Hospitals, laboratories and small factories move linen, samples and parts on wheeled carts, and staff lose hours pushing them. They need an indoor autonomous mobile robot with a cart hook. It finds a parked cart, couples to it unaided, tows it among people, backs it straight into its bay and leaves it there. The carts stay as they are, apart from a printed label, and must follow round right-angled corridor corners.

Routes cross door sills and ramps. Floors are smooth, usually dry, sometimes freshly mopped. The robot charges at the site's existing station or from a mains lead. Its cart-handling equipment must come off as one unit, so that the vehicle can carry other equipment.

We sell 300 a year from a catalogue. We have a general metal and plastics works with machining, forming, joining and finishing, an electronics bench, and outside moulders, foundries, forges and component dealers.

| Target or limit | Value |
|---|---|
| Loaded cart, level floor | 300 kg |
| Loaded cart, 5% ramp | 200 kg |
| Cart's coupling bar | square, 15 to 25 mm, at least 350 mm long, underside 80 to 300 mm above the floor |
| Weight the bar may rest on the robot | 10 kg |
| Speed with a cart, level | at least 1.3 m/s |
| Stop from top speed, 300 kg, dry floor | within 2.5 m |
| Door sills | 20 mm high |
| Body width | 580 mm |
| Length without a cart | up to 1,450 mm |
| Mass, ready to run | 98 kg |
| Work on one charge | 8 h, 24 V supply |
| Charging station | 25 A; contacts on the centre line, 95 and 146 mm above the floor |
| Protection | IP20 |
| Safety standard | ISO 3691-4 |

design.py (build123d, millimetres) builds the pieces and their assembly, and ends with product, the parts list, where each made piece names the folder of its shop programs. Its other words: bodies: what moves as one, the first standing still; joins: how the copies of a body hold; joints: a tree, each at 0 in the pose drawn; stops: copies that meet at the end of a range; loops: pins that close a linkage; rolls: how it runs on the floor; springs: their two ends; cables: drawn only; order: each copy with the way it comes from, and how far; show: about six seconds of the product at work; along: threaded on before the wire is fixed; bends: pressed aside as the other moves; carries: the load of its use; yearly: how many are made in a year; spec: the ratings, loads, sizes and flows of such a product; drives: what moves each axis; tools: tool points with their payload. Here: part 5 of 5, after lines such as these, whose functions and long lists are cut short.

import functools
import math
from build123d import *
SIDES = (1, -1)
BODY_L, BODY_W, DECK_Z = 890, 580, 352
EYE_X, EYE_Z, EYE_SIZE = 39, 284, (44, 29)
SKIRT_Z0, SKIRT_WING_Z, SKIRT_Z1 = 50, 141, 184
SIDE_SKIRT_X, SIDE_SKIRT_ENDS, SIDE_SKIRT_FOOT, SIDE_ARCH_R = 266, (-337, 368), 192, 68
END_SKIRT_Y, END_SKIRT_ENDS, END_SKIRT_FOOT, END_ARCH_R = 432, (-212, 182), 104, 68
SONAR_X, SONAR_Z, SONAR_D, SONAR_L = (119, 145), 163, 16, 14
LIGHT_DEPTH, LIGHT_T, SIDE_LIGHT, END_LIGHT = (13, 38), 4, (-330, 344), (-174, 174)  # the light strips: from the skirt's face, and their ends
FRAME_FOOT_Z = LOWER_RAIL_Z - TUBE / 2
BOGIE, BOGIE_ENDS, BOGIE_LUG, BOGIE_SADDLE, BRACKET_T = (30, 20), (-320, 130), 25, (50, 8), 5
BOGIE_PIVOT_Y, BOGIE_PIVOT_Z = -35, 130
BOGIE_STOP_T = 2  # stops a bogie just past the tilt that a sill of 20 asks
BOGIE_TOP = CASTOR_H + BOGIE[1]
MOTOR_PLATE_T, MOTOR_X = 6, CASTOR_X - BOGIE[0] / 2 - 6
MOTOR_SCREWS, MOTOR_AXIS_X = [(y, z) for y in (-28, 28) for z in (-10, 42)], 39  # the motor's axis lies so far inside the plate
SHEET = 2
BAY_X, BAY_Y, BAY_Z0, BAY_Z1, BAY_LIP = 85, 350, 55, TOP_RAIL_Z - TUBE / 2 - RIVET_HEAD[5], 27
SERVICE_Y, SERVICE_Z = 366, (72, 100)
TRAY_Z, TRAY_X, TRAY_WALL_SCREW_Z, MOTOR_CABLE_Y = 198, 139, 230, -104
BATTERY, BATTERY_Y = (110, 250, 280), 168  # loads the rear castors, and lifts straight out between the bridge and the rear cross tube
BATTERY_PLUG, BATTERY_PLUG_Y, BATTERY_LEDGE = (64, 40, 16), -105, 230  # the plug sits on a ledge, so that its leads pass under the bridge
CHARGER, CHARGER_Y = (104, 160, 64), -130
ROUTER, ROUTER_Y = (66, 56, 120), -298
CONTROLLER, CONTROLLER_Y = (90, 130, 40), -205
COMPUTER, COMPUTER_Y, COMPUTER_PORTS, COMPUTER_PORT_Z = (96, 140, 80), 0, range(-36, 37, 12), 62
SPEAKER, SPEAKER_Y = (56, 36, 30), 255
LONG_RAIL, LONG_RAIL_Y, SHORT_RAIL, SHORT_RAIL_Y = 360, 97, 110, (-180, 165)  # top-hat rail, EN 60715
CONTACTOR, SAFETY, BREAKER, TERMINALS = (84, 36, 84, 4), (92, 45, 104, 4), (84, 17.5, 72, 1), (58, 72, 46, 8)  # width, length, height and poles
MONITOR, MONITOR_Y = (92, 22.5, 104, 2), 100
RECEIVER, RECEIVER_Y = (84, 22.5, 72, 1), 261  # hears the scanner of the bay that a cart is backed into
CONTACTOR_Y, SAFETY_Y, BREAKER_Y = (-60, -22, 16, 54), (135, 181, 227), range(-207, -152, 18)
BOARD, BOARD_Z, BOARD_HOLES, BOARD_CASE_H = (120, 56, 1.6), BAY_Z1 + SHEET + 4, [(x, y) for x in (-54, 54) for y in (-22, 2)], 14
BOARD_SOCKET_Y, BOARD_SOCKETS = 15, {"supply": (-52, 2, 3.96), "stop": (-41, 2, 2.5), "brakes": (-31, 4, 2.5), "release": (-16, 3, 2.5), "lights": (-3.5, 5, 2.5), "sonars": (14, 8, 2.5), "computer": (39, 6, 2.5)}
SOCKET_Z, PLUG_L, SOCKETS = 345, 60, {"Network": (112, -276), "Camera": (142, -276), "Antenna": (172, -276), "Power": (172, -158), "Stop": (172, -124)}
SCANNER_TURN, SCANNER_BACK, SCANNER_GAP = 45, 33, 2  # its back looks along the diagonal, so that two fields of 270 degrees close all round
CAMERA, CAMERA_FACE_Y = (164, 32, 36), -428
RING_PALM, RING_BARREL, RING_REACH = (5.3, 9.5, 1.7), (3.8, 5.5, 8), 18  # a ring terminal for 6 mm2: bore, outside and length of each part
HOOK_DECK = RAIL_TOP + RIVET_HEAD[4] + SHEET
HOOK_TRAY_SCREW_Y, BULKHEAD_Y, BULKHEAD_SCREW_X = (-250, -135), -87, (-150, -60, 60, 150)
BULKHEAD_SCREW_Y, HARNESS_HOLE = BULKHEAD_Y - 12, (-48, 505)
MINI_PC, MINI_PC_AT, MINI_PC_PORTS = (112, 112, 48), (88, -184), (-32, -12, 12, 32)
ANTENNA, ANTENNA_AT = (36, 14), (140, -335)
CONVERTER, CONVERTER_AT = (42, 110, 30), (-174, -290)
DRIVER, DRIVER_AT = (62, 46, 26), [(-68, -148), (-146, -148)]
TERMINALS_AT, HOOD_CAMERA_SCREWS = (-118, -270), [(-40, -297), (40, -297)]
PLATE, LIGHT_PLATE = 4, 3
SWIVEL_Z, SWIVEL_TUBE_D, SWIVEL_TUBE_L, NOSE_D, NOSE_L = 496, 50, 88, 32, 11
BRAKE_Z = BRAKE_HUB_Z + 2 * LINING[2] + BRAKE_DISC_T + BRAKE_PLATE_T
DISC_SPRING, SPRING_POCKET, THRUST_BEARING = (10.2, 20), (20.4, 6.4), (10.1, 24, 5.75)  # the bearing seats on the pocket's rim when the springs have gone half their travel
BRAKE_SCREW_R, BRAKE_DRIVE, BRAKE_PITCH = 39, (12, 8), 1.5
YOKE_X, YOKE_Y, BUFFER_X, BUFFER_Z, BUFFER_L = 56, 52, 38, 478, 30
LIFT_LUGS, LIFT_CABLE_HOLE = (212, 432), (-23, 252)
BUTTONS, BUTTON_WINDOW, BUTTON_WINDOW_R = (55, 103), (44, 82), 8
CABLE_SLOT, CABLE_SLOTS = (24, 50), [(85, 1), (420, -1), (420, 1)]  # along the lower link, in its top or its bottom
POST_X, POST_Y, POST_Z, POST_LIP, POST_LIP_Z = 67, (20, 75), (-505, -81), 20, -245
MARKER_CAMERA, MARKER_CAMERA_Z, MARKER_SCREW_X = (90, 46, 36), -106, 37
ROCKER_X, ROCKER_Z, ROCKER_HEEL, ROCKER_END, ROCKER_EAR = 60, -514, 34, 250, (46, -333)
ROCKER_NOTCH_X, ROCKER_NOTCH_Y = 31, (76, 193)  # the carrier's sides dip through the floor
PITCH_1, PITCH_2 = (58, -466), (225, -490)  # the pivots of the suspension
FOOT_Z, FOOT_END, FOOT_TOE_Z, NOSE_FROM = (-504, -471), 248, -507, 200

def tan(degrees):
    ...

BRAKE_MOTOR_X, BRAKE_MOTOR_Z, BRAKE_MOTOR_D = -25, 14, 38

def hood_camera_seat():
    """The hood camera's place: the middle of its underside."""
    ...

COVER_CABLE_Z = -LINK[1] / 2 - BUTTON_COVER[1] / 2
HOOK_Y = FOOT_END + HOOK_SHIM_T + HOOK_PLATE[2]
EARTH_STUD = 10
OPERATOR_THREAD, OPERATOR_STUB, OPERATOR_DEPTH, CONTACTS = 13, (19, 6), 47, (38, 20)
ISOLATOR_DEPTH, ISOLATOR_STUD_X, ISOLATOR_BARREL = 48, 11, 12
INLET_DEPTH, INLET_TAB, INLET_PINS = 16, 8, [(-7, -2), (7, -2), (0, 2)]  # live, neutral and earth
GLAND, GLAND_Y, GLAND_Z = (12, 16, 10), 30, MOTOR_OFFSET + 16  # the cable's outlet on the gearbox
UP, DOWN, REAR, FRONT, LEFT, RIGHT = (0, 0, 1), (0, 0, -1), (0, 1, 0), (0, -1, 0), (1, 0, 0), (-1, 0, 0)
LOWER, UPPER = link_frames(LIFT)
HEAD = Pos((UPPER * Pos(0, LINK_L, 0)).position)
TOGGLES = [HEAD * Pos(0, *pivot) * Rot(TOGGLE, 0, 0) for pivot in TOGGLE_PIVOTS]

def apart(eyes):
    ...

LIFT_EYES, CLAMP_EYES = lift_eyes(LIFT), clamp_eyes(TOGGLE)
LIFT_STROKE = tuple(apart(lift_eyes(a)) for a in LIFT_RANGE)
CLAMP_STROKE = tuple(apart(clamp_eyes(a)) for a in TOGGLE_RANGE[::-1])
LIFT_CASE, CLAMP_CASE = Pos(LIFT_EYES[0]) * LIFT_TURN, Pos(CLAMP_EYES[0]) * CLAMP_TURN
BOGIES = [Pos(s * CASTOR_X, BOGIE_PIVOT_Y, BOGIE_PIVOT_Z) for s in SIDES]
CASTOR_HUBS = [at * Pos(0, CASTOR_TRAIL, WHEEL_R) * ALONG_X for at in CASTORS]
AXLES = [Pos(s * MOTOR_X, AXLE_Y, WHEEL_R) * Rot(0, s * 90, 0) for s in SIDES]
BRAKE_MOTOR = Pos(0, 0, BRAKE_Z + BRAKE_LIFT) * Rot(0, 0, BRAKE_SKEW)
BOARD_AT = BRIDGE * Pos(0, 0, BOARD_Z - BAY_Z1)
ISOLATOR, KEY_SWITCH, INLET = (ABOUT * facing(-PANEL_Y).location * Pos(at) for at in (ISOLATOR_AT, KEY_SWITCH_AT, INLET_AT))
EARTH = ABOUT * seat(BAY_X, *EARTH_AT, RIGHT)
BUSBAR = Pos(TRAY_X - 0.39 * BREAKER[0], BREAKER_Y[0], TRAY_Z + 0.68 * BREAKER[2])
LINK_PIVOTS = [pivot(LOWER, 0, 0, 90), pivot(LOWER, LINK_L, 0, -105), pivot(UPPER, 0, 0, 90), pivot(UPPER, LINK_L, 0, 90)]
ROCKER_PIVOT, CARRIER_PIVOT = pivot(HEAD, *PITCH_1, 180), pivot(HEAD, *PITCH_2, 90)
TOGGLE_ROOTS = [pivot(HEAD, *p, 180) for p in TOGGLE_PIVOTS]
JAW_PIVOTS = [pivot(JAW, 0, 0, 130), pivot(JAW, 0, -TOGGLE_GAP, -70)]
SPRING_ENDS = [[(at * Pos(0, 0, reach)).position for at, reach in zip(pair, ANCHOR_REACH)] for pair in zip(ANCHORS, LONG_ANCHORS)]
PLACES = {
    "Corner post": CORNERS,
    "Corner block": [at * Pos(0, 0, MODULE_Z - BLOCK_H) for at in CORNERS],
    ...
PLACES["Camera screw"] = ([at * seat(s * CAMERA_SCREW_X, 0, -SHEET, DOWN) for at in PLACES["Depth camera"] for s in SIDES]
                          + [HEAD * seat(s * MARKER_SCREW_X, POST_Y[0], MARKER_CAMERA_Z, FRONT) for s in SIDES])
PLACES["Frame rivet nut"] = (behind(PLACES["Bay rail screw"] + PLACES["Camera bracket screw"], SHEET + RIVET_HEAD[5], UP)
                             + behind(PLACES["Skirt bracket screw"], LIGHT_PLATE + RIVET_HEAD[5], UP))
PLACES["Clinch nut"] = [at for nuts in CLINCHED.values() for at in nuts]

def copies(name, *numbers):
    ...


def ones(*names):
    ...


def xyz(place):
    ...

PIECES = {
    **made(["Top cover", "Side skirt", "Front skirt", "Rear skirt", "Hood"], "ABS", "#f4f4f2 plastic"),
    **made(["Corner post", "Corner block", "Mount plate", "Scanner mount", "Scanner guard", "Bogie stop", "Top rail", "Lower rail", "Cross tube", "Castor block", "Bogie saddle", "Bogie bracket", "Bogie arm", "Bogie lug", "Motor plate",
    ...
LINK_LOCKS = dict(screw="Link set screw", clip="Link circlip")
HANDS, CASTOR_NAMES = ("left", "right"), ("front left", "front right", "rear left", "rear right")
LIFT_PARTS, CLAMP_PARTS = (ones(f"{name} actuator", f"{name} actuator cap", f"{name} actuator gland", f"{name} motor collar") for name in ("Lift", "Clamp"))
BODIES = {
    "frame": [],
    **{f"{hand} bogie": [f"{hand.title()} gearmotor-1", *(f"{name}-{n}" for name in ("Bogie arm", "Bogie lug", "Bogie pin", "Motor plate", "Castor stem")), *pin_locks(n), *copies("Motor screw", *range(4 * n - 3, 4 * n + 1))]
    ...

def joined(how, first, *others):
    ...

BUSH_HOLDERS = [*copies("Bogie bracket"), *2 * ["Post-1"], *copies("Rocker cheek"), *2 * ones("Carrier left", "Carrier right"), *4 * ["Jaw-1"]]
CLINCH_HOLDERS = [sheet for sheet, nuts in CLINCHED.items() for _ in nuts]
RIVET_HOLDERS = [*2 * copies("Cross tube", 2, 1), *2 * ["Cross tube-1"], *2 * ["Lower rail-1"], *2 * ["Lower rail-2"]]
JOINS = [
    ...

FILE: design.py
    *joined("weld", "Post-1", "Post cap-1", "Post head-1"), ["Post cap-1", "Post head-1", "weld"], ["Hook-1", "Hook base-1", "weld"], ["Jaw block-1", "Jaw-1", "weld"],
    *(j for cheek in copies("Rocker cheek") for j in joined("weld", cheek, "Rocker floor-1", "Rocker boss-1")),
    *(j for side in ones("Carrier left", "Carrier right") for j in joined("weld", side, *ones("Carrier cap", "Nose plate", "Nose block", "Carrier boss"))),
    *joined("weld", "Carrier cap-1", *copies("Actuator lug", 5, 6)),
    *(j for n, name in enumerate(("Toggle horn", "Toggle plate"), 1) for plate in copies(name) for j in joined("weld", plate, f"Toggle boss-{n}", f"Jaw boss-{n}")),
    *joined("press", "Yoke-1", *copies("Link bush", 1, 2, 5, 6)), *joined("press", "Post head-1", *copies("Link bush", 3, 4, 7, 8)),
    *([bush, holder, "press"] for bush, holder in zip(copies("Bush"), BUSH_HOLDERS)),
    *([clinch, sheet, "press"] for clinch, sheet in zip(copies("Clinch nut"), CLINCH_HOLDERS)), *joined("press", "Bridge-1", *copies("Board standoff")), ["Earth stud-1", "Bay rail-2", "press"],
    *([rivet, tube, "crimp"] for rivet, tube in zip(copies("Frame rivet nut"), RIVET_HOLDERS)), *([f"Hook rivet nut-{n}", f"Hook rail-{(n + 1) // 2}", "crimp"] for n in range(1, 5)),
    ["Mains inlet-1", "Service panel-1", "snap"], ["Inlet boot-1", "Mains inlet-1", "press"], ["Link grommet-1", "Lower link-1", "snap"], ["Link grommet-2", "Button cover-1", "snap"],
    ["Harness grommet-1", "Bulkhead-1", "snap"],
    ["Grommet-1", "Left tray-1", "snap"], ["Grommet-2", "Right tray-1", "snap"],
    ["Shaft pin-1", "Swivel tube-1", "press"],  # tube and shaft are reamed together at fitting; their programs ream each alone
    *joined("glue", "Magnet holder-1", "Swivel shaft-1", "Encoder magnet-1"), ["Brake lining-1", "Brake hub-1", "glue"], ["Brake lining-2", "Brake plate-1", "glue"], ["Antenna-1", "Hook tray-1", "glue"],
    *([f"Skirt bracket-{n}", f"Side skirt-{(n + 1) // 2}", "glue"] for n in range(1, 5)),
    *joined("glue", "Front skirt-1", *copies("Ultrasonic sensor"), "End light-1"), ["End light-2", "Rear skirt-1", "glue"], *([f"Side light-{n}", f"Side skirt-{n}", "glue"] for n in (1, 2)),
    *joined("rests", "Top cover-1", *copies("Top rail"), *copies("Cross tube")),  # the corner blocks locate it, and the module's rails stand 2 over it
    *joined("glue", "Hood-1", *copies("Hood magnet")),
    *([f"Hood magnet-{n}", f"Hook rail-{(n + 1) // 2}", "magnet"] for n in range(1, 5)),
    *joined("clamp", "Long rail-1", *copies("Contactor"), *copies("Safety module"), "Speed monitor-1", "Bay receiver-1"), *joined("clamp", "Short rail-1", *copies("Breaker")),
    ["Short rail-2", "Terminal row-1", "clamp"], ["Short rail-3", "Terminal row-2", "clamp"], *joined("clamp", "Comb busbar-1", *copies("Breaker")),
    *([contacts, head, "clamp"] for contacts, head in zip(copies("Contact block"), ones("Resume button", "Stop button", "Release switch"))),
    *([f"{kind} plug-1", f"{kind} socket-1", "press"] for kind in SOCKETS),  # they push in and latch by a spring clip
]


def hinge(name, on, moves, at, axis=LEFT, **words):
    return {"name": name, "type": "hinge", "on": on, "moves": moves, "at": xyz(at), "axis": list(axis), **words}


def actuator(name, eyes, stroke, **words):
    return {"name": name, "type": "slide", "on": f"{name} actuator", "moves": f"{name} rod", "at": xyz(eyes[1]), "axis": xyz((eyes[1] - eyes[0]).normalized()),
            "range": [round(length - apart(eyes), 2) for length in stroke], **words}


def turn_until(u, v, reach):
    """The turn, in degrees, that carries a point at (u, v) from a pivot to the height reach."""
    return round(math.degrees(math.asin(reach / math.hypot(u, v)) - math.atan2(v, u)), 2)


BOGIE_RANGE = [sign * turn_until(abs(end - BOGIE_PIVOT_Y), BOGIE_TOP - BOGIE_PIVOT_Z, FRAME_FOOT_Z - stop - BOGIE_PIVOT_Z) for sign, end, stop in zip((-1, 1), BOGIE_ENDS, (BOGIE_STOP_T, 0))]
WEB_REACH, FLOOR_REACH = PITCH_1[0] - POST_Y[0] - LIGHT_PLATE, PITCH_2[1] - ROCKER_Z - LIGHT_PLATE  # from each pivot to the face that stops its joint
ROCKER_RANGE = [-turn_until(PITCH_1[1] - POST_Z[0], -WEB_REACH, ROCKER_HEEL - PITCH_1[0]), turn_until(ROCKER_EAR[1] - PITCH_1[1], PITCH_1[0] - ROCKER_EAR[0], WEB_REACH)]
CARRIER_RANGE = [-turn_until(FOOT_END - PITCH_2[0], PITCH_2[1] - FOOT_TOE_Z, FLOOR_REACH), turn_until(PITCH_2[0] - ROCKER_NOTCH_Y[1], -FLOOR_REACH, FOOT_Z[0] - PITCH_2[1])]
SWIVEL_RANGE = 90

JOINTS = [
    *(hinge(f"{hand} bogie", "frame", f"{hand} bogie", at, range=BOGIE_RANGE, holds_by="load") for hand, at in zip(HANDS, BOGIES)),
    *(hinge(f"{hand} wheel", f"{hand} bogie", f"{hand} wheel", at) for hand, at in zip(HANDS, PLACES["Drive tyre"])),
    *(hinge(f"{place} castor", on, f"{place} fork", at, UP) for place, on, at in zip(CASTOR_NAMES, ("left bogie", "right bogie", "frame", "frame"), PLACES["Castor stem"])),
    *(hinge(f"{place} castor wheel", f"{place} fork", f"{place} castor wheel", at) for place, at in zip(CASTOR_NAMES, CASTOR_HUBS)),
    # At the motor's rated 4 N m the greased screw seats its thrust bearing on the plate and draws 4 kN, and the two linings hold 100 N m; the disc springs bear 560 N of it.
    # For towing it is counted back half a turn from there, however worn the linings are: the springs keep 340 N, and the linings drag 9 N m. Their stress swings from 480 to 815 MPa.
    # The motor's output floats along its axis, and rises 0.75 with the screw
    {"name": "brake", "type": "screw", "on": "frame", "moves": "brake screw", "at": [0, 0, BRAKE_Z], "axis": list(UP), "pitch": BRAKE_PITCH, "range": [0, 180]},
    hinge("swivel", "frame", "yoke", (0, 0, SWIVEL_Z), UP, range=[-SWIVEL_RANGE, SWIVEL_RANGE], after={"brake": 180}, holds_by=["Brake lining-2", "Brake disc-1"]),
    hinge("lower link", "yoke", "lower link", LINK_PIVOTS[0]),
    hinge("upper link", "yoke", "upper link", LINK_PIVOTS[2]),
    hinge("post", "lower link", "post", LINK_PIVOTS[1]),
    hinge("lift actuator", "lower link", "lift actuator", LIFT_EYES[0]),
    actuator("lift", LIFT_EYES, LIFT_STROKE),
    # The springs centre both pitch joints. With the gripper level on its bar, it follows the cart 44 down and 29 up; a sill of 20 asks 41 and 20, a ramp of 5% 23.
    hinge("pitch 1", "post", "rocker", ROCKER_PIVOT, range=ROCKER_RANGE),
    hinge("pitch 2", "rocker", "carrier", CARRIER_PIVOT, range=CARRIER_RANGE),
    hinge("upper toggle", "carrier", "upper toggle", TOGGLE_ROOTS[0]),
    hinge("lower toggle", "carrier", "lower toggle", TOGGLE_ROOTS[1]),
    hinge("jaw", "upper toggle", "jaw", JAW_PIVOTS[0]),
    hinge("clamp actuator", "carrier", "clamp actuator", CLAMP_EYES[0]),
    # The claws stand 57 from the hook when open and 12 when shut. The driver stops the actuator at 600 N, which puts 900 N on a bar of 25 and 1400 N on one of 15.
    # A grip counts only if the encoder then finds the claws within 27 of the hook; if they stall further out, on top of a bar, they open and the robot docks again.
    # The clamp works at any pitch; its range is given with the gripper level
    actuator("clamp", CLAMP_EYES, CLAMP_STROKE, after={"pitch 1": 0, "pitch 2": 0}),
]
RANGES = {joint["name"]: joint.get("range") for joint in JOINTS}
STOPS = [{"joint": joint, "at": RANGES[joint][end], "between": pair} for joint, end, pair in (
    ("left bogie", 0, ["Bogie arm-1", "Bogie stop-1"]), ("left bogie", 1, ["Bogie arm-1", "Lower rail-1"]),
    ("right bogie", 0, ["Bogie arm-2", "Bogie stop-2"]), ("right bogie", 1, ["Bogie arm-2", "Lower rail-2"]),
    ("swivel", 0, ["Yoke-1", "Swivel stop-1"]), ("swivel", 1, ["Yoke-1", "Swivel stop-1"]), ("brake", 0, ["Thrust bearing-1", "Brake plate-1"]),
    ("lift", 0, ["Lift rod-1", "Lift actuator-1"]), ("lift", 1, ["Lift rod-1", "Lift actuator cap-1"]),
    ("clamp", 0, ["Clamp rod-1", "Clamp actuator-1"]), ("clamp", 1, ["Clamp rod-1", "Clamp actuator cap-1"]),
    ("pitch 1", 0, ["Rocker cheek-1", "Post-1"]), ("pitch 1", 1, ["Rocker cheek-1", "Post-1"]), ("pitch 2", 0, ["Carrier left-1", "Rocker floor-1"]), ("pitch 2", 1, ["Carrier left-1", "Rocker floor-1"]))]



def cable(d, *way, finish="black rubber", bend=3.2):
    """A cable through corners that are rounded to bend diameters. A body's name holds for the corners after it; the first body is the frame."""
    body, corners = "frame", []
    for item in way:
        if isinstance(item, str):
            body = item
        else:
            corners.append((body, item.position if isinstance(item, Location) else Vector(item)))
    legs = [b - a for (_, a), (_, b) in zip(corners, corners[1:])]
    stations = [(*corners[0], legs[0])]
    for k, ((body, p), come, go) in enumerate(zip(corners[1:], legs, legs[1:])):
        back = min(bend * d * tan(come.get_angle(go) / 2), come.length - 0.5 if k == 0 else come.length / 2, go.length - 0.5 if k == len(legs) - 2 else go.length / 2)
        for point, heading in ((p - come.normalized() * back, come), (p + go.normalized() * back, go)):
            if (point - stations[-1][1]).length > 0.4:
                stations.append((body, point, heading))
    stations.append((*corners[-1], legs[-1]))
    return {"d": d, "finish": finish, "through": [[body, xyz(point), xyz(heading.normalized())] for body, point, heading in stations]}


def at_height(z, *points):
    return [(*p[:2], z) for p in points]


def over(a, b, z, *via):
    """From a terminal up or down to the height z, along it, and to the other terminal."""
    return [a, *at_height(z, a, *via, b), b]


def terminal(x, y, floor, size, side):
    """The screw on a rail unit's shoulder."""
    return (x + side * 0.39 * size[0], y, floor + 0.68 * size[2] - 2)


def breaker(n, side):
    return terminal(TRAY_X, BREAKER_Y[n - 1], TRAY_Z, BREAKER, side)


def contactor(n, pole, side):
    return terminal(-TRAY_X, CONTACTOR_Y[n - 1] + CONTACTOR[1] / 4 * (pole - 2.5), TRAY_Z, CONTACTOR, side)


def safety(n, pole, side):
    return terminal(-TRAY_X, SAFETY_Y[n - 1] + SAFETY[1] / 4 * (pole - 2.5), TRAY_Z, SAFETY, side)


def base_terminal(pole, side):
    return terminal(TRAY_X, SHORT_RAIL_Y[1] + 9 * (pole - 4.5), TRAY_Z, TERMINALS, side)


def hook_terminal(pole, side):
    return terminal(TERMINALS_AT[0], TERMINALS_AT[1] + 9 * (pole - 4.5), HOOK_DECK, TERMINALS, side)


def controller(pole):
    return (-TRAY_X - 32, CONTROLLER_Y - 12 * (pole - 4.5), TRAY_Z + CONTROLLER[2] + 12)


def monitor(pole, side):
    return terminal(-TRAY_X, MONITOR_Y + MONITOR[1] / 2 * (pole - 1.5), TRAY_Z, MONITOR, side)


def battery(lead, y):
    """Forward out of the battery's plug."""
    x, z = 10 * (3.5 - lead), BAY_Z0 + BATTERY_LEDGE + BATTERY_PLUG[2] / 2
    return [(x, BATTERY_Y + BATTERY_PLUG_Y, z), (x, y, z)]


def charger(x, y, z):
    """Up out of the charger's top."""
    return [(x, CHARGER_Y + y, BAY_Z0 + CHARGER[2]), (x, CHARGER_Y + y, z)]


def pad_lead(n, reach):
    return [PLACES["Pad terminal"][n - 1] * Pos(RING_REACH + out, 0, RING_BARREL[1] / 2) for out in (0, reach)]


def scanner_lead(n, z, reach):
    return [PLACES["Scanner"][n - 1] * Pos(-15, SCANNER_BACK + out, z) for out in (0, reach)]


def board(name, pin=None):
    """A pin of one of the board's sockets, or the socket's middle."""
    first, pins, pitch = BOARD_SOCKETS[name]
    return tuple((BOARD_AT * Pos(first + pitch * ((pin or (pins + 1) / 2) - 1), BOARD_SOCKET_Y, BOARD[2] + 0.5)).position)


def from_board(start, z, y):
    """Up out of a socket, and to the front."""
    return [start, *at_height(z, start, (start[0], y))]


def computer(port, reach, z):
    """Out of a socket in the computer's rear face, and up."""
    x, y, low = TRAY_X + COMPUTER_PORTS[port - 1], COMPUTER_Y + COMPUTER[1] / 2, TRAY_Z + COMPUTER_PORT_Z
    return [(x, y - 3, low), (x, y + reach, low), (x, y + reach, z)]


def router(x, y=0):
    return (x, ROUTER_Y + y, BAY_Z0 + ROUTER[2])


def socket(kind, u=0, v=0):
    return (SOCKETS[kind][0] + u, SOCKETS[kind][1] + v, SOCKET_Z - 22)


def plug(kind):
    return (*SOCKETS[kind], SOCKET_Z + PLUG_L)


def driver(n, pole):
    return (DRIVER_AT[n - 1][0] + 6 * (pole - 3.5), DRIVER_AT[n - 1][1] - 23, HOOK_DECK + DRIVER[2] + 9)


def mini_pc(port, reach, z):
    x, y = MINI_PC_AT[0] + MINI_PC_PORTS[port - 1], MINI_PC_AT[1] - MINI_PC[1] / 2
    return [(x, y + 3, HOOK_DECK + 24), (x, y - reach, HOOK_DECK + 24), (x, y - reach, z)]


def motor_lead(side, x, y, z, u=0, v=0):
    """Down through the tray, with a bow of slack, into the top of a drive motor. A second lead to one place lies u beside the first, and v before it in the grommet."""
    top = side * (MOTOR_X - MOTOR_AXIS_X + u)
    return [(side * x, MOTOR_CABLE_Y - v, TRAY_Z - 24), f"{HANDS[side < 0]} bogie", (top, y, z + 22), (top, y, z)]


def harness(u, v, x):
    """Through the bulkhead, in a free bow that is long enough to wrap the swivel tube, and out of the yoke's window."""
    hole_x, hole_z = HARNESS_HOLE[0] + u, HARNESS_HOLE[1] + v
    return [(hole_x, BULKHEAD_Y - 26, hole_z), (hole_x, BULKHEAD_Y + 22, hole_z), (hole_x - 44, -24, hole_z + 22 + v), (hole_x - 20, 16, hole_z + 18 + 1.5 * v), "yoke", (x, YOKE_Y - 22, hole_z + 10), (x, YOKE_Y + 22, hole_z + 10)]


def in_lower_link(x):
    return ["lower link", *(LOWER * Pos(x, y, z) for y, z in ((CABLE_SLOTS[0][0] - 24, 26), (CABLE_SLOTS[0][0] + 8, 0)))]


def out_of_lower_link(x):
    return [LOWER * Pos(x, CABLE_SLOTS[1][0] + y, z) for y, z in ((-18, 0), (10, -20))]


def behind_panel(at, u, v, depth, y):
    """From the back of a fitting in the service panel, forward into the bay."""
    start = (at * Pos(u, v, -depth)).position
    return [start, (start.X, y, start.Z)]


RED = "red plastic"
SERVICE_X = BAY_X + SHEET - 22
LIGHT_IN, LIGHT_Z = LIGHT_DEPTH[1] - 4, SKIRT_Z1 + 2  # where a strip's leads leave it: from the skirt's face, and the strip's underside
SONAR_BACK, BUSBAR_FEED, TAB_DEPTH = SONAR_L + 1.6 - END_SKIRT_Y, (BUSBAR * Pos(-2, 0, 14)).position, INLET_DEPTH + INLET_TAB
# A cable to a unit, a button or a coil carries all its cores, the return too; red ones are single, and have a black one for their return.
# They are tied down every 100 and at each end of a loop; ties, plugs and all but the pads' ring terminals are left off
# None crosses above the battery, which comes out once its plug is pulled and its two screws are undone
# Supply rails
#   mains, only while it stands and charges: inlet to the fused charger, with an earth wire to the stud on the bay rail
#   24 V, 80 Ah battery, 70 A peak, switched on by the front service button: by the isolator at the rear and the comb busbar to four breakers: drives 50 A, logic 16 A, hook 16 A, charging 32 A
#   24 V charging, through breaker 4: 25 A from the pads by contactor 3, or 15 A from the charger
#   24 V drives: breaker 1, first poles of contactors 1 and 2 in series, motor controller
#   24 V hook drives: breaker 3, contactor 4 and the third pole of contactor 2 in series, the power socket, the hook's fused terminals; back by a black wire to the base's terminal 4
#   24 V logic: breaker 2, the base's fused terminals, and from them the motor controller's logic input and two more cores in the power socket, for the converter and both drivers' logic inputs.
#     A stop cuts only the power stages: all encoders count on, and the computers live through it
#   24 V brakes, 0.8 A: from the board's stop socket through the second poles of contactors 1 and 2 in series, and back to it
#   5 V, 0.5 A on the interface board, for its controller and the sonars. 19 V, 3 A from the converter, for the mini PC. 5 V over USB for the cameras
# Loads
#   wheel motors, 26 A peak each, and their encoders: the motor controller's two channels. Lights, and two sonars with a trigger and an echo each: the interface board
#   the wheel encoders' second outputs: the speed monitor. From their speed and direction the safety modules choose the scanners' fields, 2.8 m at 1.5 m/s with a cart, 2.2 m at 1 m/s and the shortest under 0.3 m/s, and stop at overspeed.
#     Down ramps and on floors that may be wet, the map's speed zones hold it to 1 m/s with a cart
#   wheel brakes, 0.4 A each: the board's brake socket. Either contactor takes their supply away, whatever the board does; the coils discharge against 24 V, and the springs apply them
#   brake release, for pushing the robot: one contact of the rear key switch feeds and switches the brakes at the board's release socket, the other opens the stop circuit
#   lift and clamp actuators, 5 A peak each, with their Hall encoders and the end switches that they home on: driver 1. Brake motor, 4 A peak, its Hall encoder and the swivel encoder: driver 2
#   scanners, bay receiver, stop and resume buttons, key switch and the charger's mains-present contact: the safety modules, which drop contactors 1, 2 and 4, watch their mirror contacts, and report over the router
#   the scanners' range data: Ethernet to the router, and so to the computer
#   base and hood cameras and the speaker: the computer. Marker camera: the mini PC. Contactor 3 makes the charging pads live at the dock only
CABLES = [
    # power in the base
    cable(6, *battery(1, 20), *at_height(293, (66, 20), (66, 324)), (46, 340, 200), *behind_panel(ISOLATOR, ISOLATOR_STUD_X, 0, ISOLATOR_DEPTH, 340)[::-1], finish=RED),
    cable(6, *behind_panel(ISOLATOR, -ISOLATOR_STUD_X, 0, ISOLATOR_DEPTH, 345), *at_height(200, (68, 345), (68, -100)), (50, -150, 240), *at_height(282, (50, BREAKER_Y[0]), tuple(BUSBAR_FEED)), BUSBAR_FEED, finish=RED),
    cable(6, *battery(2, 4), (66, 4, 276), *at_height(271, (66, base_terminal(4, -1)[1]), base_terminal(4, -1)), base_terminal(4, -1)),
    cable(6, *over(breaker(1, 1), contactor(1, 1, 1), 290, (contactor(1, 1, 1)[0], BREAKER_Y[0])), finish=RED),
    cable(5.8, *over(contactor(1, 1, -1), contactor(2, 1, -1), 275), finish=RED),
    cable(6, *over(contactor(2, 1, 1), controller(3), 304, (-122, -70), (-122, -130)), finish=RED),
    cable(6, *battery(6, -96), *at_height(272, (-25, -146), (-25, controller(4)[1]), controller(4)), controller(4)),
    cable(4, *over(breaker(2, 1), base_terminal(1, 1), 300, (184, -150), (184, 100)), finish=RED),
    cable(5, *over(breaker(3, 1), contactor(4, 1, 1), 277, (30, BREAKER_Y[2]), (-45, -80), (-45, 4), (-74, 26)), finish=RED),
    cable(5, *over(contactor(4, 1, -1), contactor(2, 3, -1), 296, (-182, 12)), finish=RED),
    cable(5, *over(contactor(2, 3, 1), socket("Power", -3, -3), 286, (40, -18), (122, -18), (150, -94)), finish=RED),
    cable(5, *over(base_terminal(4, 1), socket("Power", -3, 3), 305, (176, 110), (178, -100), (179, -124))),
    cable(4, base_terminal(7, 1), *at_height(314, base_terminal(7, 1), (184, 120), (184, -90)), *at_height(308, (184, -126), socket("Power", 4)), socket("Power", 4)),
    # charging
    cable(6, *behind_panel(INLET, 0, -2, TAB_DEPTH, 345), *at_height(100, (-68, 305), (-68, 20), (0, -10), (0, CHARGER_Y + CHARGER[1] / 2))),
    cable(2.5, *behind_panel(INLET, 0, 3, TAB_DEPTH, 360), EARTH * Pos(0, 0, 45), EARTH * Pos(0, 0, EARTH_STUD), finish="#9ac41e plastic"),
    cable(5, *charger(36, -26, 271), (100, -156, 271), *at_height(276, (126, BREAKER_Y[3]), breaker(4, 1)), breaker(4, 1), finish=RED),
    cable(6, *pad_lead(2, 30), (-50, -345, 200), *at_height(236, (-66, -300), (-66, 4)), *at_height(276, (-66, 4), contactor(3, 1, 1)), contactor(3, 1, 1), finish=RED),
    cable(6, *pad_lead(1, 34), (46, -340, 150), *at_height(190, (46, -260), (-5, -120)), *battery(4, -60)[::-1]),
    cable(6, contactor(3, 1, -1), *at_height(340, contactor(3, 1, -1), (-120, -70), (100, -80)), (160, -80, 322), *at_height(268, (160, -108), breaker(4, 1)), breaker(4, 1), finish=RED),
    cable(6, *charger(-15, 68, 200), *battery(5, -30)[::-1]),
    # wheel motors, encoders and brakes
    cable(6, controller(1), *at_height(273, controller(1), (-146, MOTOR_CABLE_Y)), *motor_lead(-1, 146, -108, 121, 3)),
    cable(6, controller(2), *at_height(283, controller(2), (-100, -175)), *at_height(285, (60, -163), (96, -163)), (146, MOTOR_CABLE_Y, 281), *motor_lead(1, 146, -108, 121, 3)),
    cable(4, controller(5), *at_height(264, controller(5), (-138, -190), (-138, MOTOR_CABLE_Y)), *motor_lead(-1, 138, -127, 114)),
    cable(4, controller(6), *at_height(270, controller(6), (0, -214)), *at_height(267, (30, -178), (70, -178), (100, -178), (116, -124), (138, MOTOR_CABLE_Y)), *motor_lead(1, 138, -127, 114)),
    cable(4, monitor(1, -1), *at_height(322, monitor(1, -1), (-139, 60), (-139, MOTOR_CABLE_Y + 7)), *motor_lead(-1, 139, -127, 113, -8, -7)),
    cable(4, monitor(2, -1), *at_height(333, monitor(2, -1), (-130, 80), (-94, 20), (-94, -96), (90, -96), (139, MOTOR_CABLE_Y + 7)), *motor_lead(1, 139, -127, 113, -8, -7)),
    cable(2, *from_board(board("stop", 1), 334, -36), (-84, -36, 334), *at_height(316, (-100, -50), contactor(1, 2, 1)), contactor(1, 2, 1), finish=RED),
    cable(2, *over(contactor(1, 2, -1), contactor(2, 2, -1), 283), finish=RED),
    cable(2, *from_board(board("stop", 2), 334, -31), (-80, -31, 334), *at_height(322, (-96, -26), contactor(2, 2, 1)), contactor(2, 2, 1), finish=RED),
    cable(3, *from_board(board("brakes", 1.5), 346, -50), *at_height(346, (100, -50), (131, MOTOR_CABLE_Y + 4)), *motor_lead(1, 131, -86, 125)),
    cable(3, *from_board(board("brakes", 3.5), 346, -56), *at_height(346, (-100, -56), (-131, MOTOR_CABLE_Y)), *motor_lead(-1, 131, -86, 125)),
    # logic supply and data
    cable(4, *computer(7, 24, 288), *at_height(288, (182, 124), base_terminal(2, 1)), base_terminal(2, 1)),
    cable(4, *over(base_terminal(3, -1), board("supply"), 342, (78, 100), (78, -42), (50, -42))),
    cable(4, base_terminal(6, -1), *at_height(262, base_terminal(6, -1), (70, 178), (70, -260), router(22)), router(22)),
    cable(4, *over(base_terminal(5, -1), safety(2, 3, 1), 282, (74, base_terminal(5, -1)[1]), (74, 306), (-72, 306), (-72, safety(2, 3, 1)[1]))),
    cable(4, base_terminal(8, -1), *at_height(260, base_terminal(8, -1), (64, base_terminal(8, -1)[1])), *at_height(250, (64, 140), (62, -222)), *at_height(264, (-60, -222), (-100, -222), controller(8)), controller(8)),
    cable(3, *computer(6, 12, 282), *at_height(282, (140, 130), (TRAY_X + 12, SPEAKER_Y)), (TRAY_X + 12, SPEAKER_Y, TRAY_Z + SPEAKER[2])),
    cable(3, *computer(1, 16, 336), (103, -46, 336), *from_board(board("computer"), 336, -46)[::-1]),
    cable(4, *computer(2, 22, 326), *at_height(326, (115, -88), (-120, -88), (-186, -130), (-186, -200), controller(7)), controller(7)),
    cable(4, *computer(3, 28, 318), *at_height(318, (124, -60)), *at_height(326, (110, -102), (60, -110), (-10, -150), (-10, -240)), (-11, -262, 300), (-11, ROUTER_Y, 220), router(-11)),
    cable(4, *computer(4, 20, 308), *at_height(308, (104, 40), (104, -270)), *at_height(310, (104, -320)), *at_height(310, (104, -382), (40, -382)), (0, -366, EYE_Z + 8), (0, CAMERA_FACE_Y + CAMERA[1], EYE_Z + 8)),
    cable(4, *computer(5, 16, 308), *at_height(308, (151, -100), (150, -200), socket("Camera")), socket("Camera")),
    cable(4, socket("Network"), *at_height(280, socket("Network"), (100, -226), (60, -226), router(0)), router(0)),
    cable(3, socket("Antenna"), *at_height(268, socket("Antenna"), (100, -224), (50, -224), router(11)), router(11)),
    cable(4, (SERVICE_X, -SERVICE_Y, SERVICE_Z[0]), (-20, -SERVICE_Y, SERVICE_Z[0]), (-20, ROUTER_Y - ROUTER[1] / 2, SERVICE_Z[0])),
    cable(5, *scanner_lead(1, 250, 20), (124, -366, 250), (70, -366, 236), *at_height(210, (22, -350), router(22, -14)), router(22, -14)),
    cable(5, *scanner_lead(2, 250, 20), (-124, 366, 250), (-64, 366, 230), *at_height(210, (-64, 300), (-64, -220), router(-22, 14)), router(-22, 14)),
    # stop circuit
    cable(6, *scanner_lead(1, 268, 24), (128, -344, 268), *at_height(331, (128, -348), (-100, -348)), (-130, -348, 300),
          *at_height(310, (-130, -280), (-150, -100), (-150, 80), safety(1, 1, -1)), safety(1, 1, -1)),
    cable(6, *scanner_lead(2, 268, 40), *at_height(294, (-160, 280), safety(3, 4, -1)), safety(3, 4, -1)),
    cable(3, *charger(-34, 68, 180), *at_height(224, (-62, -20), (-62, 180)), *at_height(276, (-62, safety(3, 1, 1)[1]), (-80, safety(3, 1, 1)[1])), *at_height(281, safety(3, 1, 1)), safety(3, 1, 1)),
    cable(3, *behind_panel(KEY_SWITCH, 13, 0, OPERATOR_DEPTH, 355), *at_height(288, (-66, 340), (-66, safety(3, 2, 1)[1]), safety(3, 2, 1)), safety(3, 2, 1)),
    cable(4, socket("Stop"), *at_height(286, socket("Stop"), (172, -90)), *at_height(322, (168, -40), (150, 60)), *at_height(330, (140, 200), (120, 270)), *at_height(300, (120, 290), (120, 358), (-100, 358)),
          *at_height(310, (-96, 290), (-92, 170), safety(1, 3, 1)), safety(1, 3, 1)),
    cable(4, safety(2, 2, 1), *at_height(286, safety(2, 2, 1), (-75, safety(2, 2, 1)[1])), *at_height(246, (-75, 120), (-75, -250), router(-22)), router(-22)),
    *(cable(1.8, *over(safety(n, 4, side), safety(n + 1, 1, side), 280), finish=finish) for n in (1, 2) for side, finish in ((1, RED), (-1, "black rubber"))),
    cable(1.8, *over(monitor(2, 1), safety(1, 1, 1), 280)),
    cable(3, *over(terminal(-TRAY_X, RECEIVER_Y, TRAY_Z, RECEIVER, 1), safety(3, 3, 1), 284)),
    *(cable(2.5, *over(safety(1, n, 1), contactor(k, 4, 1), 299 + 4 * n)) for n, k in ((1, 4), (2, 3))),
    *(cable(2.5, *over(safety(1, n + 1, -1), contactor(k, 4, -1), 282 + 4 * n, (-183, 110), (-183, 0))) for n, k in ((1, 2), (2, 1))),
    # lights, sonars and service switches: all cross the scanners' plane behind their fields
    *(cable(3, *from_board(board("lights", pin), 340, -62), (s * 100, -62, 328), (s * 150, -30, 294), *((s * (SIDE_SKIRT_X - LIGHT_IN), -30, z) for z in (294, LIGHT_Z + LIGHT_T)))
      for s, pin in ((1, 2), (-1, 4))),
    *(cable(3, *over((s * (SIDE_SKIRT_X - LIGHT_IN), s * (SIDE_LIGHT[1] - 6), LIGHT_Z), (s * (END_LIGHT[1] - 6), s * (END_SKIRT_Y - LIGHT_IN), LIGHT_Z), 168)) for s in SIDES),
    *(cable(3, *from_board(board("sonars", pin), 341, -52), *at_height(304, (board("sonars", pin)[0], -52), (s * 60, -130), (s * 60, -358)), (s * 104, -358, 250),
            *at_height(SONAR_Z, (s * 104, -358), (s * sum(SONAR_X) / 2, -390), (s * sum(SONAR_X) / 2, SONAR_BACK))) for s, pin in ((1, 2.5), (-1, 6.5))),
    cable(3, (SERVICE_X, -SERVICE_Y, SERVICE_Z[1]), (56, -SERVICE_Y, SERVICE_Z[1]), (56, -SERVICE_Y, 150), (70, -340, 200), *at_height(298, (70, -340), (70, -140)), *battery(3, -60)[::-1]),
    cable(3, *behind_panel(KEY_SWITCH, -13, 0, OPERATOR_DEPTH, 355), *at_height(180, (-70, 310), (-70, -66)), (13.5, -70, 220), *from_board(board("release"), 338, -42)[::-1]),
    # under the hood
    cable(7, *over(plug("Power"), hook_terminal(8, 1), 454, (60, -232))),
    cable(4, *mini_pc(3, 14, 426), *at_height(426, plug("Network")), plug("Network")),
    cable(4, plug("Camera"), *at_height(428, plug("Camera"), (60, -300)), hood_camera_seat() * Pos(30, 44, 18), hood_camera_seat() * Pos(30, CAMERA[1] / 2, 18)),
    cable(3, *over(plug("Antenna"), (*ANTENNA_AT, HOOK_DECK + ANTENNA[1]), 420)),
    cable(4, *over(hook_terminal(1, -1), (CONVERTER_AT[0], CONVERTER_AT[1] - 50, HOOK_DECK + CONVERTER[2]), 420)),
    cable(4, *mini_pc(1, 20, 424), *at_height(424, (-60, -250), (-100, -222), (CONVERTER_AT[0], -240)), (CONVERTER_AT[0], -240, HOOK_DECK + CONVERTER[2])),
    *(cable(5, *over(hook_terminal(6, side), driver(n, 3), 430)) for n, side in ((1, 1), (2, -1))),
    cable(3, *over(hook_terminal(2, 1), driver(1, 6), 440, (-70, -270))), cable(3, *over(hook_terminal(2, -1), driver(2, 6), 440, (-118, -230))),
    cable(3, *mini_pc(2, 26, 418), *at_height(418, (0, -228), (-40, -215)), *at_height(424, (-56, -200), driver(1, 5)), driver(1, 5)),
    cable(3, *over(driver(1, 1), driver(2, 5), 421)),
    cable(5, driver(2, 4), *at_height(470, driver(2, 4)), (-50, -160, 545), BRAKE_MOTOR * Pos(BRAKE_MOTOR_X, -140, -20), BRAKE_MOTOR * Pos(BRAKE_MOTOR_X, -130, BRAKE_MOTOR_Z), BRAKE_MOTOR * Pos(BRAKE_MOTOR_X, -109, BRAKE_MOTOR_Z)),
    # the arm's harness
    cable(5, driver(1, 2), (driver(1, 2)[0], -171, 480), *harness(-4, 3, -16), *in_lower_link(-7), LOWER * Pos(LIFT_CABLE_HOLE[0], LIFT_LUGS[0], -4),
          LOWER * Pos(*LIFT_CABLE_HOLE, -4), LOWER * Pos(*LIFT_CABLE_HOLE, 40), "lift actuator", LIFT_CASE * Pos(-32, 62, 36), *(LIFT_CASE * Pos(x, GLAND_Y, GLAND_Z + GLAND[2] / 2) for x in (-32, -GLAND[0] / 2))),
    cable(5, driver(1, 4), (driver(1, 4)[0], -171, 470), *harness(1, -6, -3), *in_lower_link(4), *out_of_lower_link(4),
          "post", HEAD * Pos(8, -40, -215), "carrier", HEAD * Pos(12, -34, -308), HEAD * Pos(12, 14, -296),
          "clamp actuator", *(CLAMP_CASE * Pos(0, GLAND_Y, GLAND_Z + GLAND[2] + out) for out in (26, 0)), bend=6),
    cable(4, *mini_pc(4, 14, 452), (40, -235, 470), (-40, -200, 490), *harness(6, 0, -9), *in_lower_link(-2), *out_of_lower_link(-2),
          "post", HEAD * Pos(-6, -32, -202), HEAD * Pos(-24, 10, -226), HEAD * Pos(-41, 35, -210), HEAD * Pos(-41, 35, MARKER_CAMERA_Z - MARKER_CAMERA[2] / 2), bend=4),
    cable(4, plug("Stop"), *at_height(470, plug("Stop")), (60, -200, 490), (-30, -185, 505), *harness(2, 6, -2),
          "upper link", UPPER * Pos(30, 4, -50), *(UPPER * Pos(0, y, COVER_CABLE_Z) for y in (12, BUTTONS[0] - CONTACTS[1] / 2))),
    cable(3, "upper link", *(UPPER * Pos(0, y + s * CONTACTS[1] / 2, COVER_CABLE_Z) for y, s in zip(BUTTONS, SIDES))),
    cable(3, driver(2, 1), (driver(2, 1)[0], -171, 450), *harness(-5, -4, -22)[:-1], *((x, YOKE_Y + 8, z) for x, z in ((-22, 512), (-22, 465), (-36, 440), (-36, 408))), (-12, 17, 408)),
]


def put(names, way=UP, travel=60, **words):
    return {"put": [names] if isinstance(names, str) else names, **(words or {"from": xyz(way), "travel": travel})}


def driven(name, *numbers, travel=24):
    """Steps for screws, nuts or bushes, each along its own axis."""
    ways = {}
    for copy, n in zip(copies(name, *numbers), numbers or range(1, len(PLACES[name]) + 1)):
        ways.setdefault(tuple(xyz(Plane(PLACES[name][n - 1]).z_dir)), []).append(copy)
    return [put(names, way, travel) for way, names in ways.items()]


def group(name, first, *steps):
    return {"group": name, "steps": [{"put": [first] if isinstance(first, str) else first}, *steps]}


def castor(n):
    return [f"Castor {part}-{n}" for part in ("stem", "fork", "axle", "wheel", "tyre")]


def pinned(pin_copy, n, travel=12, way=LEFT, screw="Set screw", clip="Pin circlip"):
    return [put(pin_copy, way, 150), *driven(screw, n, travel=travel), *driven(clip, 2 * n - 1, 2 * n, travel=8)]


def clinched(sheet):
    return driven("Clinch nut", *(n for n, holder in enumerate(CLINCH_HOLDERS, 1) if holder == sheet), travel=5)


def eye_bolted(n):
    return [*driven("Eye screw", n, travel=65), *driven("Eye nut", n, travel=35)]


def link_group(name, tube, bosses, frame, lug_side, *more):
    axes = Plane(frame)
    return group(name, tube, put(f"Link boss-{bosses[0]}", -axes.y_dir), put(f"Link boss-{bosses[1]}", axes.y_dir), put(f"Lug foot-{bosses[1] // 2}", axes.z_dir * lug_side),
                 put(copies("Actuator lug", *bosses), axes.z_dir * lug_side), *more)


def toggle_group(name, plates, n):
    return group(name, f"Toggle boss-{n}", put(copies(plates), Plane(TOGGLES[0]).y_dir), put(f"Jaw boss-{n}", LEFT, 80))


OUTWARD = (LEFT, RIGHT)
ENDWARD = (FRONT, REAR)
BASE_STEPS = [
    {"put": ["Lower rail-1"]}, put("Corner post-1", FRONT), put("Corner post-2", REAR), put(copies("Corner block", 1, 2)), put("Top rail-1", LEFT), put(copies("Cross tube"), RIGHT),
    put(copies("Corner post", 3, 4), RIGHT), put(copies("Corner block", 3, 4)), put(["Lower rail-2", "Top rail-2"], RIGHT), put(copies("Bogie saddle"), DOWN),
    put([*copies("Castor block"), *copies("Bogie bracket")], DOWN),
    *driven("Mount plate"), *driven("Scanner mount"), put(copies("Bogie stop"), DOWN), put("Scanner guard-1", FRONT), put("Scanner guard-2", REAR), *driven("Frame rivet nut"),
    *driven("Bush", 1, 2, 3, 4, travel=10),
    *(step for n, hand, out in zip((1, 2), HANDS, OUTWARD) for step in (
        group(f"{hand} bogie", f"Bogie arm-{n}", put(f"Bogie lug-{n}", DOWN), put(f"Motor plate-{n}", OUTWARD[2 - n]), put(castor(n), DOWN, 30)),
        put(f"@{hand} bogie", DOWN, 120), *pinned(f"Bogie pin-{n}", n, way=out), put([f"{hand.title()} gearmotor-1", f"Drive shaft-{n}"], OUTWARD[2 - n], 70),
        *driven("Motor screw", *range(4 * n - 3, 4 * n + 1)), put(f"Wheel key-{n}", Plane(AXLES[n - 1]).x_dir, 10), put([f"Drive wheel-{n}", f"Drive tyre-{n}"], out),
        *driven("Wheel washer", n), *driven("Wheel screw", n), put(castor(n + 2), DOWN, 30))),
    group("left bay rail", "Bay rail-1", *clinched("Bay rail-1")),
    group("right bay rail", "Bay rail-2", *clinched("Bay rail-2"), put("Earth stud-1", RIGHT, 14), put("Earth nut-1", LEFT, 14)),
    put("@left bay rail", DOWN, 320), put("@right bay rail", DOWN, 320), *driven("Bay rail screw"),
    group("bay floor", "Bay floor-1", *clinched("Bay floor-1")), put("@bay floor", DOWN), *driven("Floor screw"),
    *(step for n, hand in enumerate(HANDS, 1) for step in (
        group(f"{hand} tray", f"{hand.title()} tray-1", *clinched(f"{hand.title()} tray-1"), *driven("Grommet", n)), put(f"@{hand} tray", UP, 170))),
    *driven("Tray wall screw"), *driven("Frame screw", 1, 2, 3, 4, travel=40), *driven("Bay trim", travel=10),

    put("Battery-1", UP, 310), *driven("Unit screw", 1, 2, travel=310), put("Charger-1", UP, 310), put("Router-1", FRONT, 150), *driven("Unit screw", 3, 4, 5, 6, travel=310),
    put(["Long rail-1", *copies("Short rail", 1, 2)], UP, 170), *driven("Rail screw", *range(1, 7)),
    *(put(names, path=[[0, slide, 0], [0, 0, 170]]) for names, slide in (("Bay receiver-1", -360), ([*copies("Safety module"), "Speed monitor-1"], -340), (copies("Contactor"), -160), (copies("Breaker"), 95), ("Terminal row-1", -95))),
    put("Comb busbar-1", UP, 120), put(ones("Motor controller", "Computer"), UP, 170), *driven("Unit screw", 7, 8, 9, 10, travel=170),
    put("Speaker-1", UP, 170), *driven("Unit screw", 11, 12, travel=170),
    group("bridge", "Bridge-1", put(copies("Board standoff"), DOWN, 10)), put("@bridge"), *driven("Bridge screw"), put("Interface board-1"), put("Board case-1"), *driven("Board screw", travel=30),
    group("socket plate", "Socket plate-1", *clinched("Socket plate-1"), put([f"{kind} socket-1" for kind in SOCKETS], UP, 30), *driven("Panel nut", 1, 2, 3, 4, 5)),
    put("@socket plate"), *driven("Frame screw", 5, 6, travel=40),
    group("bay end", "Bay end-1", *clinched("Bay end-1"), put(["Network socket-2", "Service button-1"], LEFT, 30), *driven("Panel nut", 6, 7)), put("@bay end", FRONT),
    group("service panel", "Service panel-1", *clinched("Service panel-1"), put("Mains inlet-1", REAR, 30), put("Inlet boot-1", FRONT, 30), put(ones("Battery isolator", "Isolator key"), FRONT, 45),
          put(ones("Release switch", "Release switch lock"), REAR, 30), *driven("Button nut", 3, 4, travel=40), put("Contact block-3", FRONT, 20)), put("@service panel", REAR, 100),
    *(step for n, end in zip((1, 2), ENDWARD) for step in (
        group(f"scanner {n}", f"Scanner bracket-{n}", *driven("Levelling screw", 3 * n - 2, 3 * n - 1, 3 * n), put([f"Scanner housing-{n}", f"Scanner head-{n}"], DOWN),
              *driven("Scanner screw", 3 * n - 2, 3 * n - 1, 3 * n)),
        put(f"@scanner {n}", end),
        group(f"guard {n}", f"Guard plate-{n}", put(f"Guard strip-{n}", DOWN)), put(f"@guard {n}", ENDWARD[2 - n]))),
    *driven("Bay end screw"), *driven("Corner screw"),
    group("charging pads", "Pad block-1", *driven("Charging pad", travel=50), *driven("Pad washer"), *driven("Pad nut")), put("@charging pads", FRONT),
    *(put(copies(name), path=[[0, 20, 0], [0, 0, 280]]) for name in ("Pad terminal", "Pad spring washer", "Terminal nut")),
    group("base camera", "Camera bracket-1", put("Depth camera-1"), *driven("Camera screw", 1, 2)), put("@base camera", FRONT), *driven("Camera bracket screw"),
    put("Top cover-1", UP, 170),
    # The skirts go on last and come off first, so that wheels and castors are changed with the cover and the module in place
    group("front skirt", "Front skirt-1", put(copies("Ultrasonic sensor"), REAR), put("End light-1")), put("@front skirt", FRONT), *driven("Skirt screw", travel=45),
    group("rear skirt", "Rear skirt-1", put("End light-2")), put("@rear skirt", REAR), *driven("Rear skirt screw"),
    *(step for n, out in zip((1, 2), OUTWARD) for step in (
        group(f"side skirt {n}", f"Side skirt-{n}", put(copies("Skirt bracket", 2 * n - 1, 2 * n), OUTWARD[2 - n]), put(f"Side light-{n}")), put(f"@side skirt {n}", out, 80))),
    *driven("Skirt bracket screw", travel=80),
]
GRIPPER_STEPS = [
    toggle_group("upper toggle", "Toggle horn", 1), toggle_group("lower toggle", "Toggle plate", 2),
    group("jaw", "Jaw-1", put("Jaw block-1", FRONT), *driven("Bush", 13, 14, 15, 16, travel=10), put("@lower toggle", FRONT), *pinned("Jaw pin-2", 8), put("@upper toggle", UP), *pinned("Jaw pin-1", 7)),
    group("claws", "Crossbar-1", put("Claw-1", LEFT), put("Claw-2", RIGHT)),
    group("hook", "Hook base-1", put("Hook-1", REAR)),
    group("carrier cap", "Carrier cap-1", put(copies("Actuator lug", 5, 6), DOWN)),
    group("carrier", "Carrier left-1", put("Nose block-1", RIGHT), put("Nose plate-1", RIGHT), put("Carrier right-1", RIGHT), put("Carrier boss-1", LEFT, 110), put("@carrier cap"),
          *driven("Bush", 9, 10, 11, 12, travel=10), *driven("Long spring anchor", 3, 4, travel=10), put("@jaw", FRONT, 120), *pinned("Toggle pin-1", 5), *pinned("Toggle pin-2", 6),
          put([*CLAMP_PARTS, "Clamp rod-1"], Plane(CLAMP_CASE).z_dir, 120), *eye_bolted(3), *eye_bolted(4), put("Hook shim-1", REAR), put("@hook", REAR), *driven("Hook bolt")),
    group("rocker", "Rocker floor-1", put("Rocker cheek-1", LEFT), put("Rocker cheek-2", RIGHT), put("Rocker boss-1", LEFT, 140), *driven("Bush", 7, 8, travel=10), *driven("Spring anchor", travel=10), put("@carrier", UP, 200),
          *pinned("Carrier pin-1", 4), put(copies("Return spring", 3, 4), in_place="opened")),
    group("post", "Post-1", put("Post cap-1"), put("Post head-1", FRONT), *driven("Link bush", 3, 4, 7, 8, travel=10), *driven("Bush", 5, 6, travel=10), *driven("Long spring anchor", 1, 2, travel=10),
          put("Marker camera-1", REAR), *driven("Camera screw", 5, 6), put("@rocker", REAR, 80), *pinned("Rocker pin-1", 3, 45), put(copies("Return spring", 1, 2), in_place="opened"),
          put("@claws", REAR), *driven("Crossbar bolt", travel=40)),
]
MODULE_STEPS = [
    group("yoke", "Yoke-1", put(copies("Yoke ear", 1, 2), FRONT), *driven("Link bush", 1, 2, 5, 6, travel=10), *driven("Swivel buffer"), *driven("Buffer nut"), put("Yoke trim-1", FRONT, 10)),
    *(group(f"flange {n}", f"Bearing flange-{n}", put([f"Bearing outer ring-{n}", f"Bearing inner ring-{n}"], way)) for n, way in ((1, DOWN), (2, UP))),
    group("shaft", "Swivel shaft-1", put("Brake hub-1"), *driven("Plate dowel"), put("Brake lining-1"), put("Circlip-1", DOWN, 150)),
    group("magnet", "Magnet holder-1", put("Encoder magnet-1", DOWN, 10)),
    group("brake plate", "Brake plate-1", put("Brake lining-2", DOWN)), group("button cover", "Button cover-1", *driven("Link grommet", 2, travel=10)),
    link_group("lower link", "Lower link-1", (1, 2), LOWER, 1, *driven("Link trim", travel=10), *driven("Link grommet", 1, travel=10)),
    link_group("upper link", "Upper link-1", (3, 4), UPPER, -1, put("Resume button-1", Plane(UPPER).z_dir), put(ones("Stop button", "Stop button collar", "Stop button head"), Plane(UPPER).z_dir),
               *driven("Button nut", 1, 2, travel=30), put(copies("Contact block", 1, 2), -Plane(UPPER).z_dir), put("@button cover", -Plane(UPPER).z_dir), *driven("Cover screw")),
    group("hook tray", "Hook tray-1", *clinched("Hook tray-1")), group("bulkhead", "Bulkhead-1", put("Harness grommet-1", REAR, 10)),
    group("hood camera", "Hood camera bracket-1", *driven("Depth camera", 2), *driven("Camera screw", 3, 4)),
    group("module", "Hook rail-1", put(copies("Hook cross bar"), RIGHT), put("Hook rail-2", RIGHT), put(copies("Rail foot")), put("Pedestal cheek-1"), put("Pedestal spine-1", RIGHT), put("Pedestal cheek-2", RIGHT),
          put("Swivel tube-1", REAR), put("Swivel stop-1", DOWN, 20), put("@yoke", REAR, 120), put("@flange 1"), put("@flange 2", DOWN), *driven("Flange screw"), *driven("Disc dowel"),
          put("@shaft", UP, 180), put("Shaft pin-1", LEFT, 90), put("@magnet", DOWN, 20), put("Swivel encoder-1", DOWN), *driven("Encoder screw"),
          put("Brake disc-1"), put("@brake plate"), put("Disc springs-1"), put("Thrust bearing-1"), put("Brake screw-1"), put(copies("Brake spacer")),
          put(ones("Brake motor", "Brake motor output")), *driven("Brake motor screw"),
          put("@lower link", REAR), *pinned("Link pin-1", 1, **LINK_LOCKS), put([*LIFT_PARTS, "Lift rod-1"], UP, 80), *eye_bolted(1),
          put("@upper link", UP, 80), *pinned("Link pin-3", 3, **LINK_LOCKS),
          *eye_bolted(2),
          put("@post", REAR, 80), *pinned("Link pin-2", 2, 120, **LINK_LOCKS), *pinned("Link pin-4", 4, **LINK_LOCKS),
          put("@bulkhead", path=[[0, -40, 0], [0, 0, 300]]), *driven("Bulkhead screw"),
          *driven("Hook rivet nut"), put("@hook tray", UP, 300), *driven("Hook tray screw"), put("Short rail-3"), *driven("Rail screw", 7, 8),
          put("Terminal row-2", FRONT, 150), put([*ones("Mini PC", "Converter", "Antenna"), *copies("Actuator driver")]), *driven("Unit screw", *range(13, 21)),
          put("@hood camera"), *driven("Hood camera screw")),
    put("@module", UP, 200), *driven("Module washer"), *driven("Module bolt", travel=45), put([f"{kind} plug-1" for kind in SOCKETS], UP, 45),
    group("hood", "Hood-1", put(copies("Hood magnet"), DOWN)), put("@hood", UP, 320),
]

product = {
    "name": "Autonomous mobile robot with cart hook",
    "yearly": 300,
    "pieces": PIECES,
    "bodies": BODIES,
    "joins": JOINS,
    "joints": JOINTS,
    "stops": STOPS,
    "loops": [{"between": pair, "at": xyz(at), "axis": list(LEFT)} for pair, at in (
        (["upper link", "post"], LINK_PIVOTS[3]), (["lift rod", "upper link"], LIFT_EYES[1]), (["lower toggle", "jaw"], JAW_PIVOTS[1]), (["clamp rod", "upper toggle"], CLAMP_EYES[1]))],
    "springs": [*({"copy": f"Return spring-{n}", "from": ["rocker", xyz(a)], "to": [other, xyz(b)]} for n, (a, b), other in zip(range(1, 5), SPRING_ENDS, 2 * ["post"] + 2 * ["carrier"])),
                {"copy": "Disc springs-1", "from": ["frame", [0, 0, BRAKE_Z - SPRING_POCKET[1]]], "to": ["brake screw", [0, 0, BRAKE_Z]]}],
    "bends": [[f"Swivel buffer-{n}", f"Pedestal cheek-{n}"] for n in (1, 2)],  # the buffers give 2 before the yoke meets its stop
    "rolls": {"along": list(FRONT), "wheels": [*([f"{hand} wheel", f"Drive tyre-{n}"] for n, hand in enumerate(HANDS, 1)),
                                               *([f"{place} castor wheel", f"Castor tyre-{n}"] for n, place in enumerate(CASTOR_NAMES, 1))]},
    "drives": [
        *({"joint": f"{hand} wheel", "by": [f"{hand.title()} gearmotor-1", f"Drive shaft-{n}"], "rated": 8, "peak": 20, "speed": 1380, "brake": True} for n, hand in enumerate(HANDS, 1)),
        # These three have no brake of their own: their screws and the worm lock themselves
        {"joint": "lift", "by": ["Lift actuator-1", "Lift rod-1"], "rated": 3000, "peak": 3500, "speed": 5, "brake": True},
        {"joint": "clamp", "by": ["Clamp actuator-1", "Clamp rod-1"], "rated": 750, "peak": 1000, "speed": 15, "brake": True},
        {"joint": "brake", "by": ["Brake motor-1", "Brake motor output-1"], "rated": 4, "peak": 12, "speed": 360, "brake": True}],
    # The cart stands on its own wheels: the hook tows its 300 kg, and bears only what presses its foot under the bar. It pulls with the wheels' peak force at most.
    "tools": [{"on": "Hook-1", "at": xyz(HEAD * Pos(0, HOOK_Y, FOOT_Z[1])), "payload_kg": 10}],
    "carries": [{"on": ["Hook-1"], "newtons": 640, "way": list(REAR)}],
    "cables": CABLES,
    "order": BASE_STEPS + GRIPPER_STEPS + MODULE_STEPS,
    "show": [{"light": True, "seconds": 0.2}] + [{"move": {"pitch 1": 0, "pitch 2": 0, **move}, "seconds": seconds} for seconds, move in (
        (1, {"lift": RANGES["lift"][0], "clamp": RANGES["clamp"][0]}),
        (1, {"roll": -300}),
        (0.7, {"lift": 0}),
        (0.8, {"clamp": RANGES["clamp"][1], "brake": 180}),
        (0.8, {"roll": 0, "swivel": 25, "pitch 1": 7, "pitch 2": -7}),
        (0.8, {"roll": 300, "swivel": 45, "pitch 1": -7, "pitch 2": 7}),
        (0.8, {"swivel": 0, "clamp": 0}),
        (1, {"lift": RANGES["lift"][1], "brake": 0}))],
    "spec": {"size": [None, BODY_W, None], "grams": 98000, "volts": 24, "ip": 20, "run_hours": 8},
}
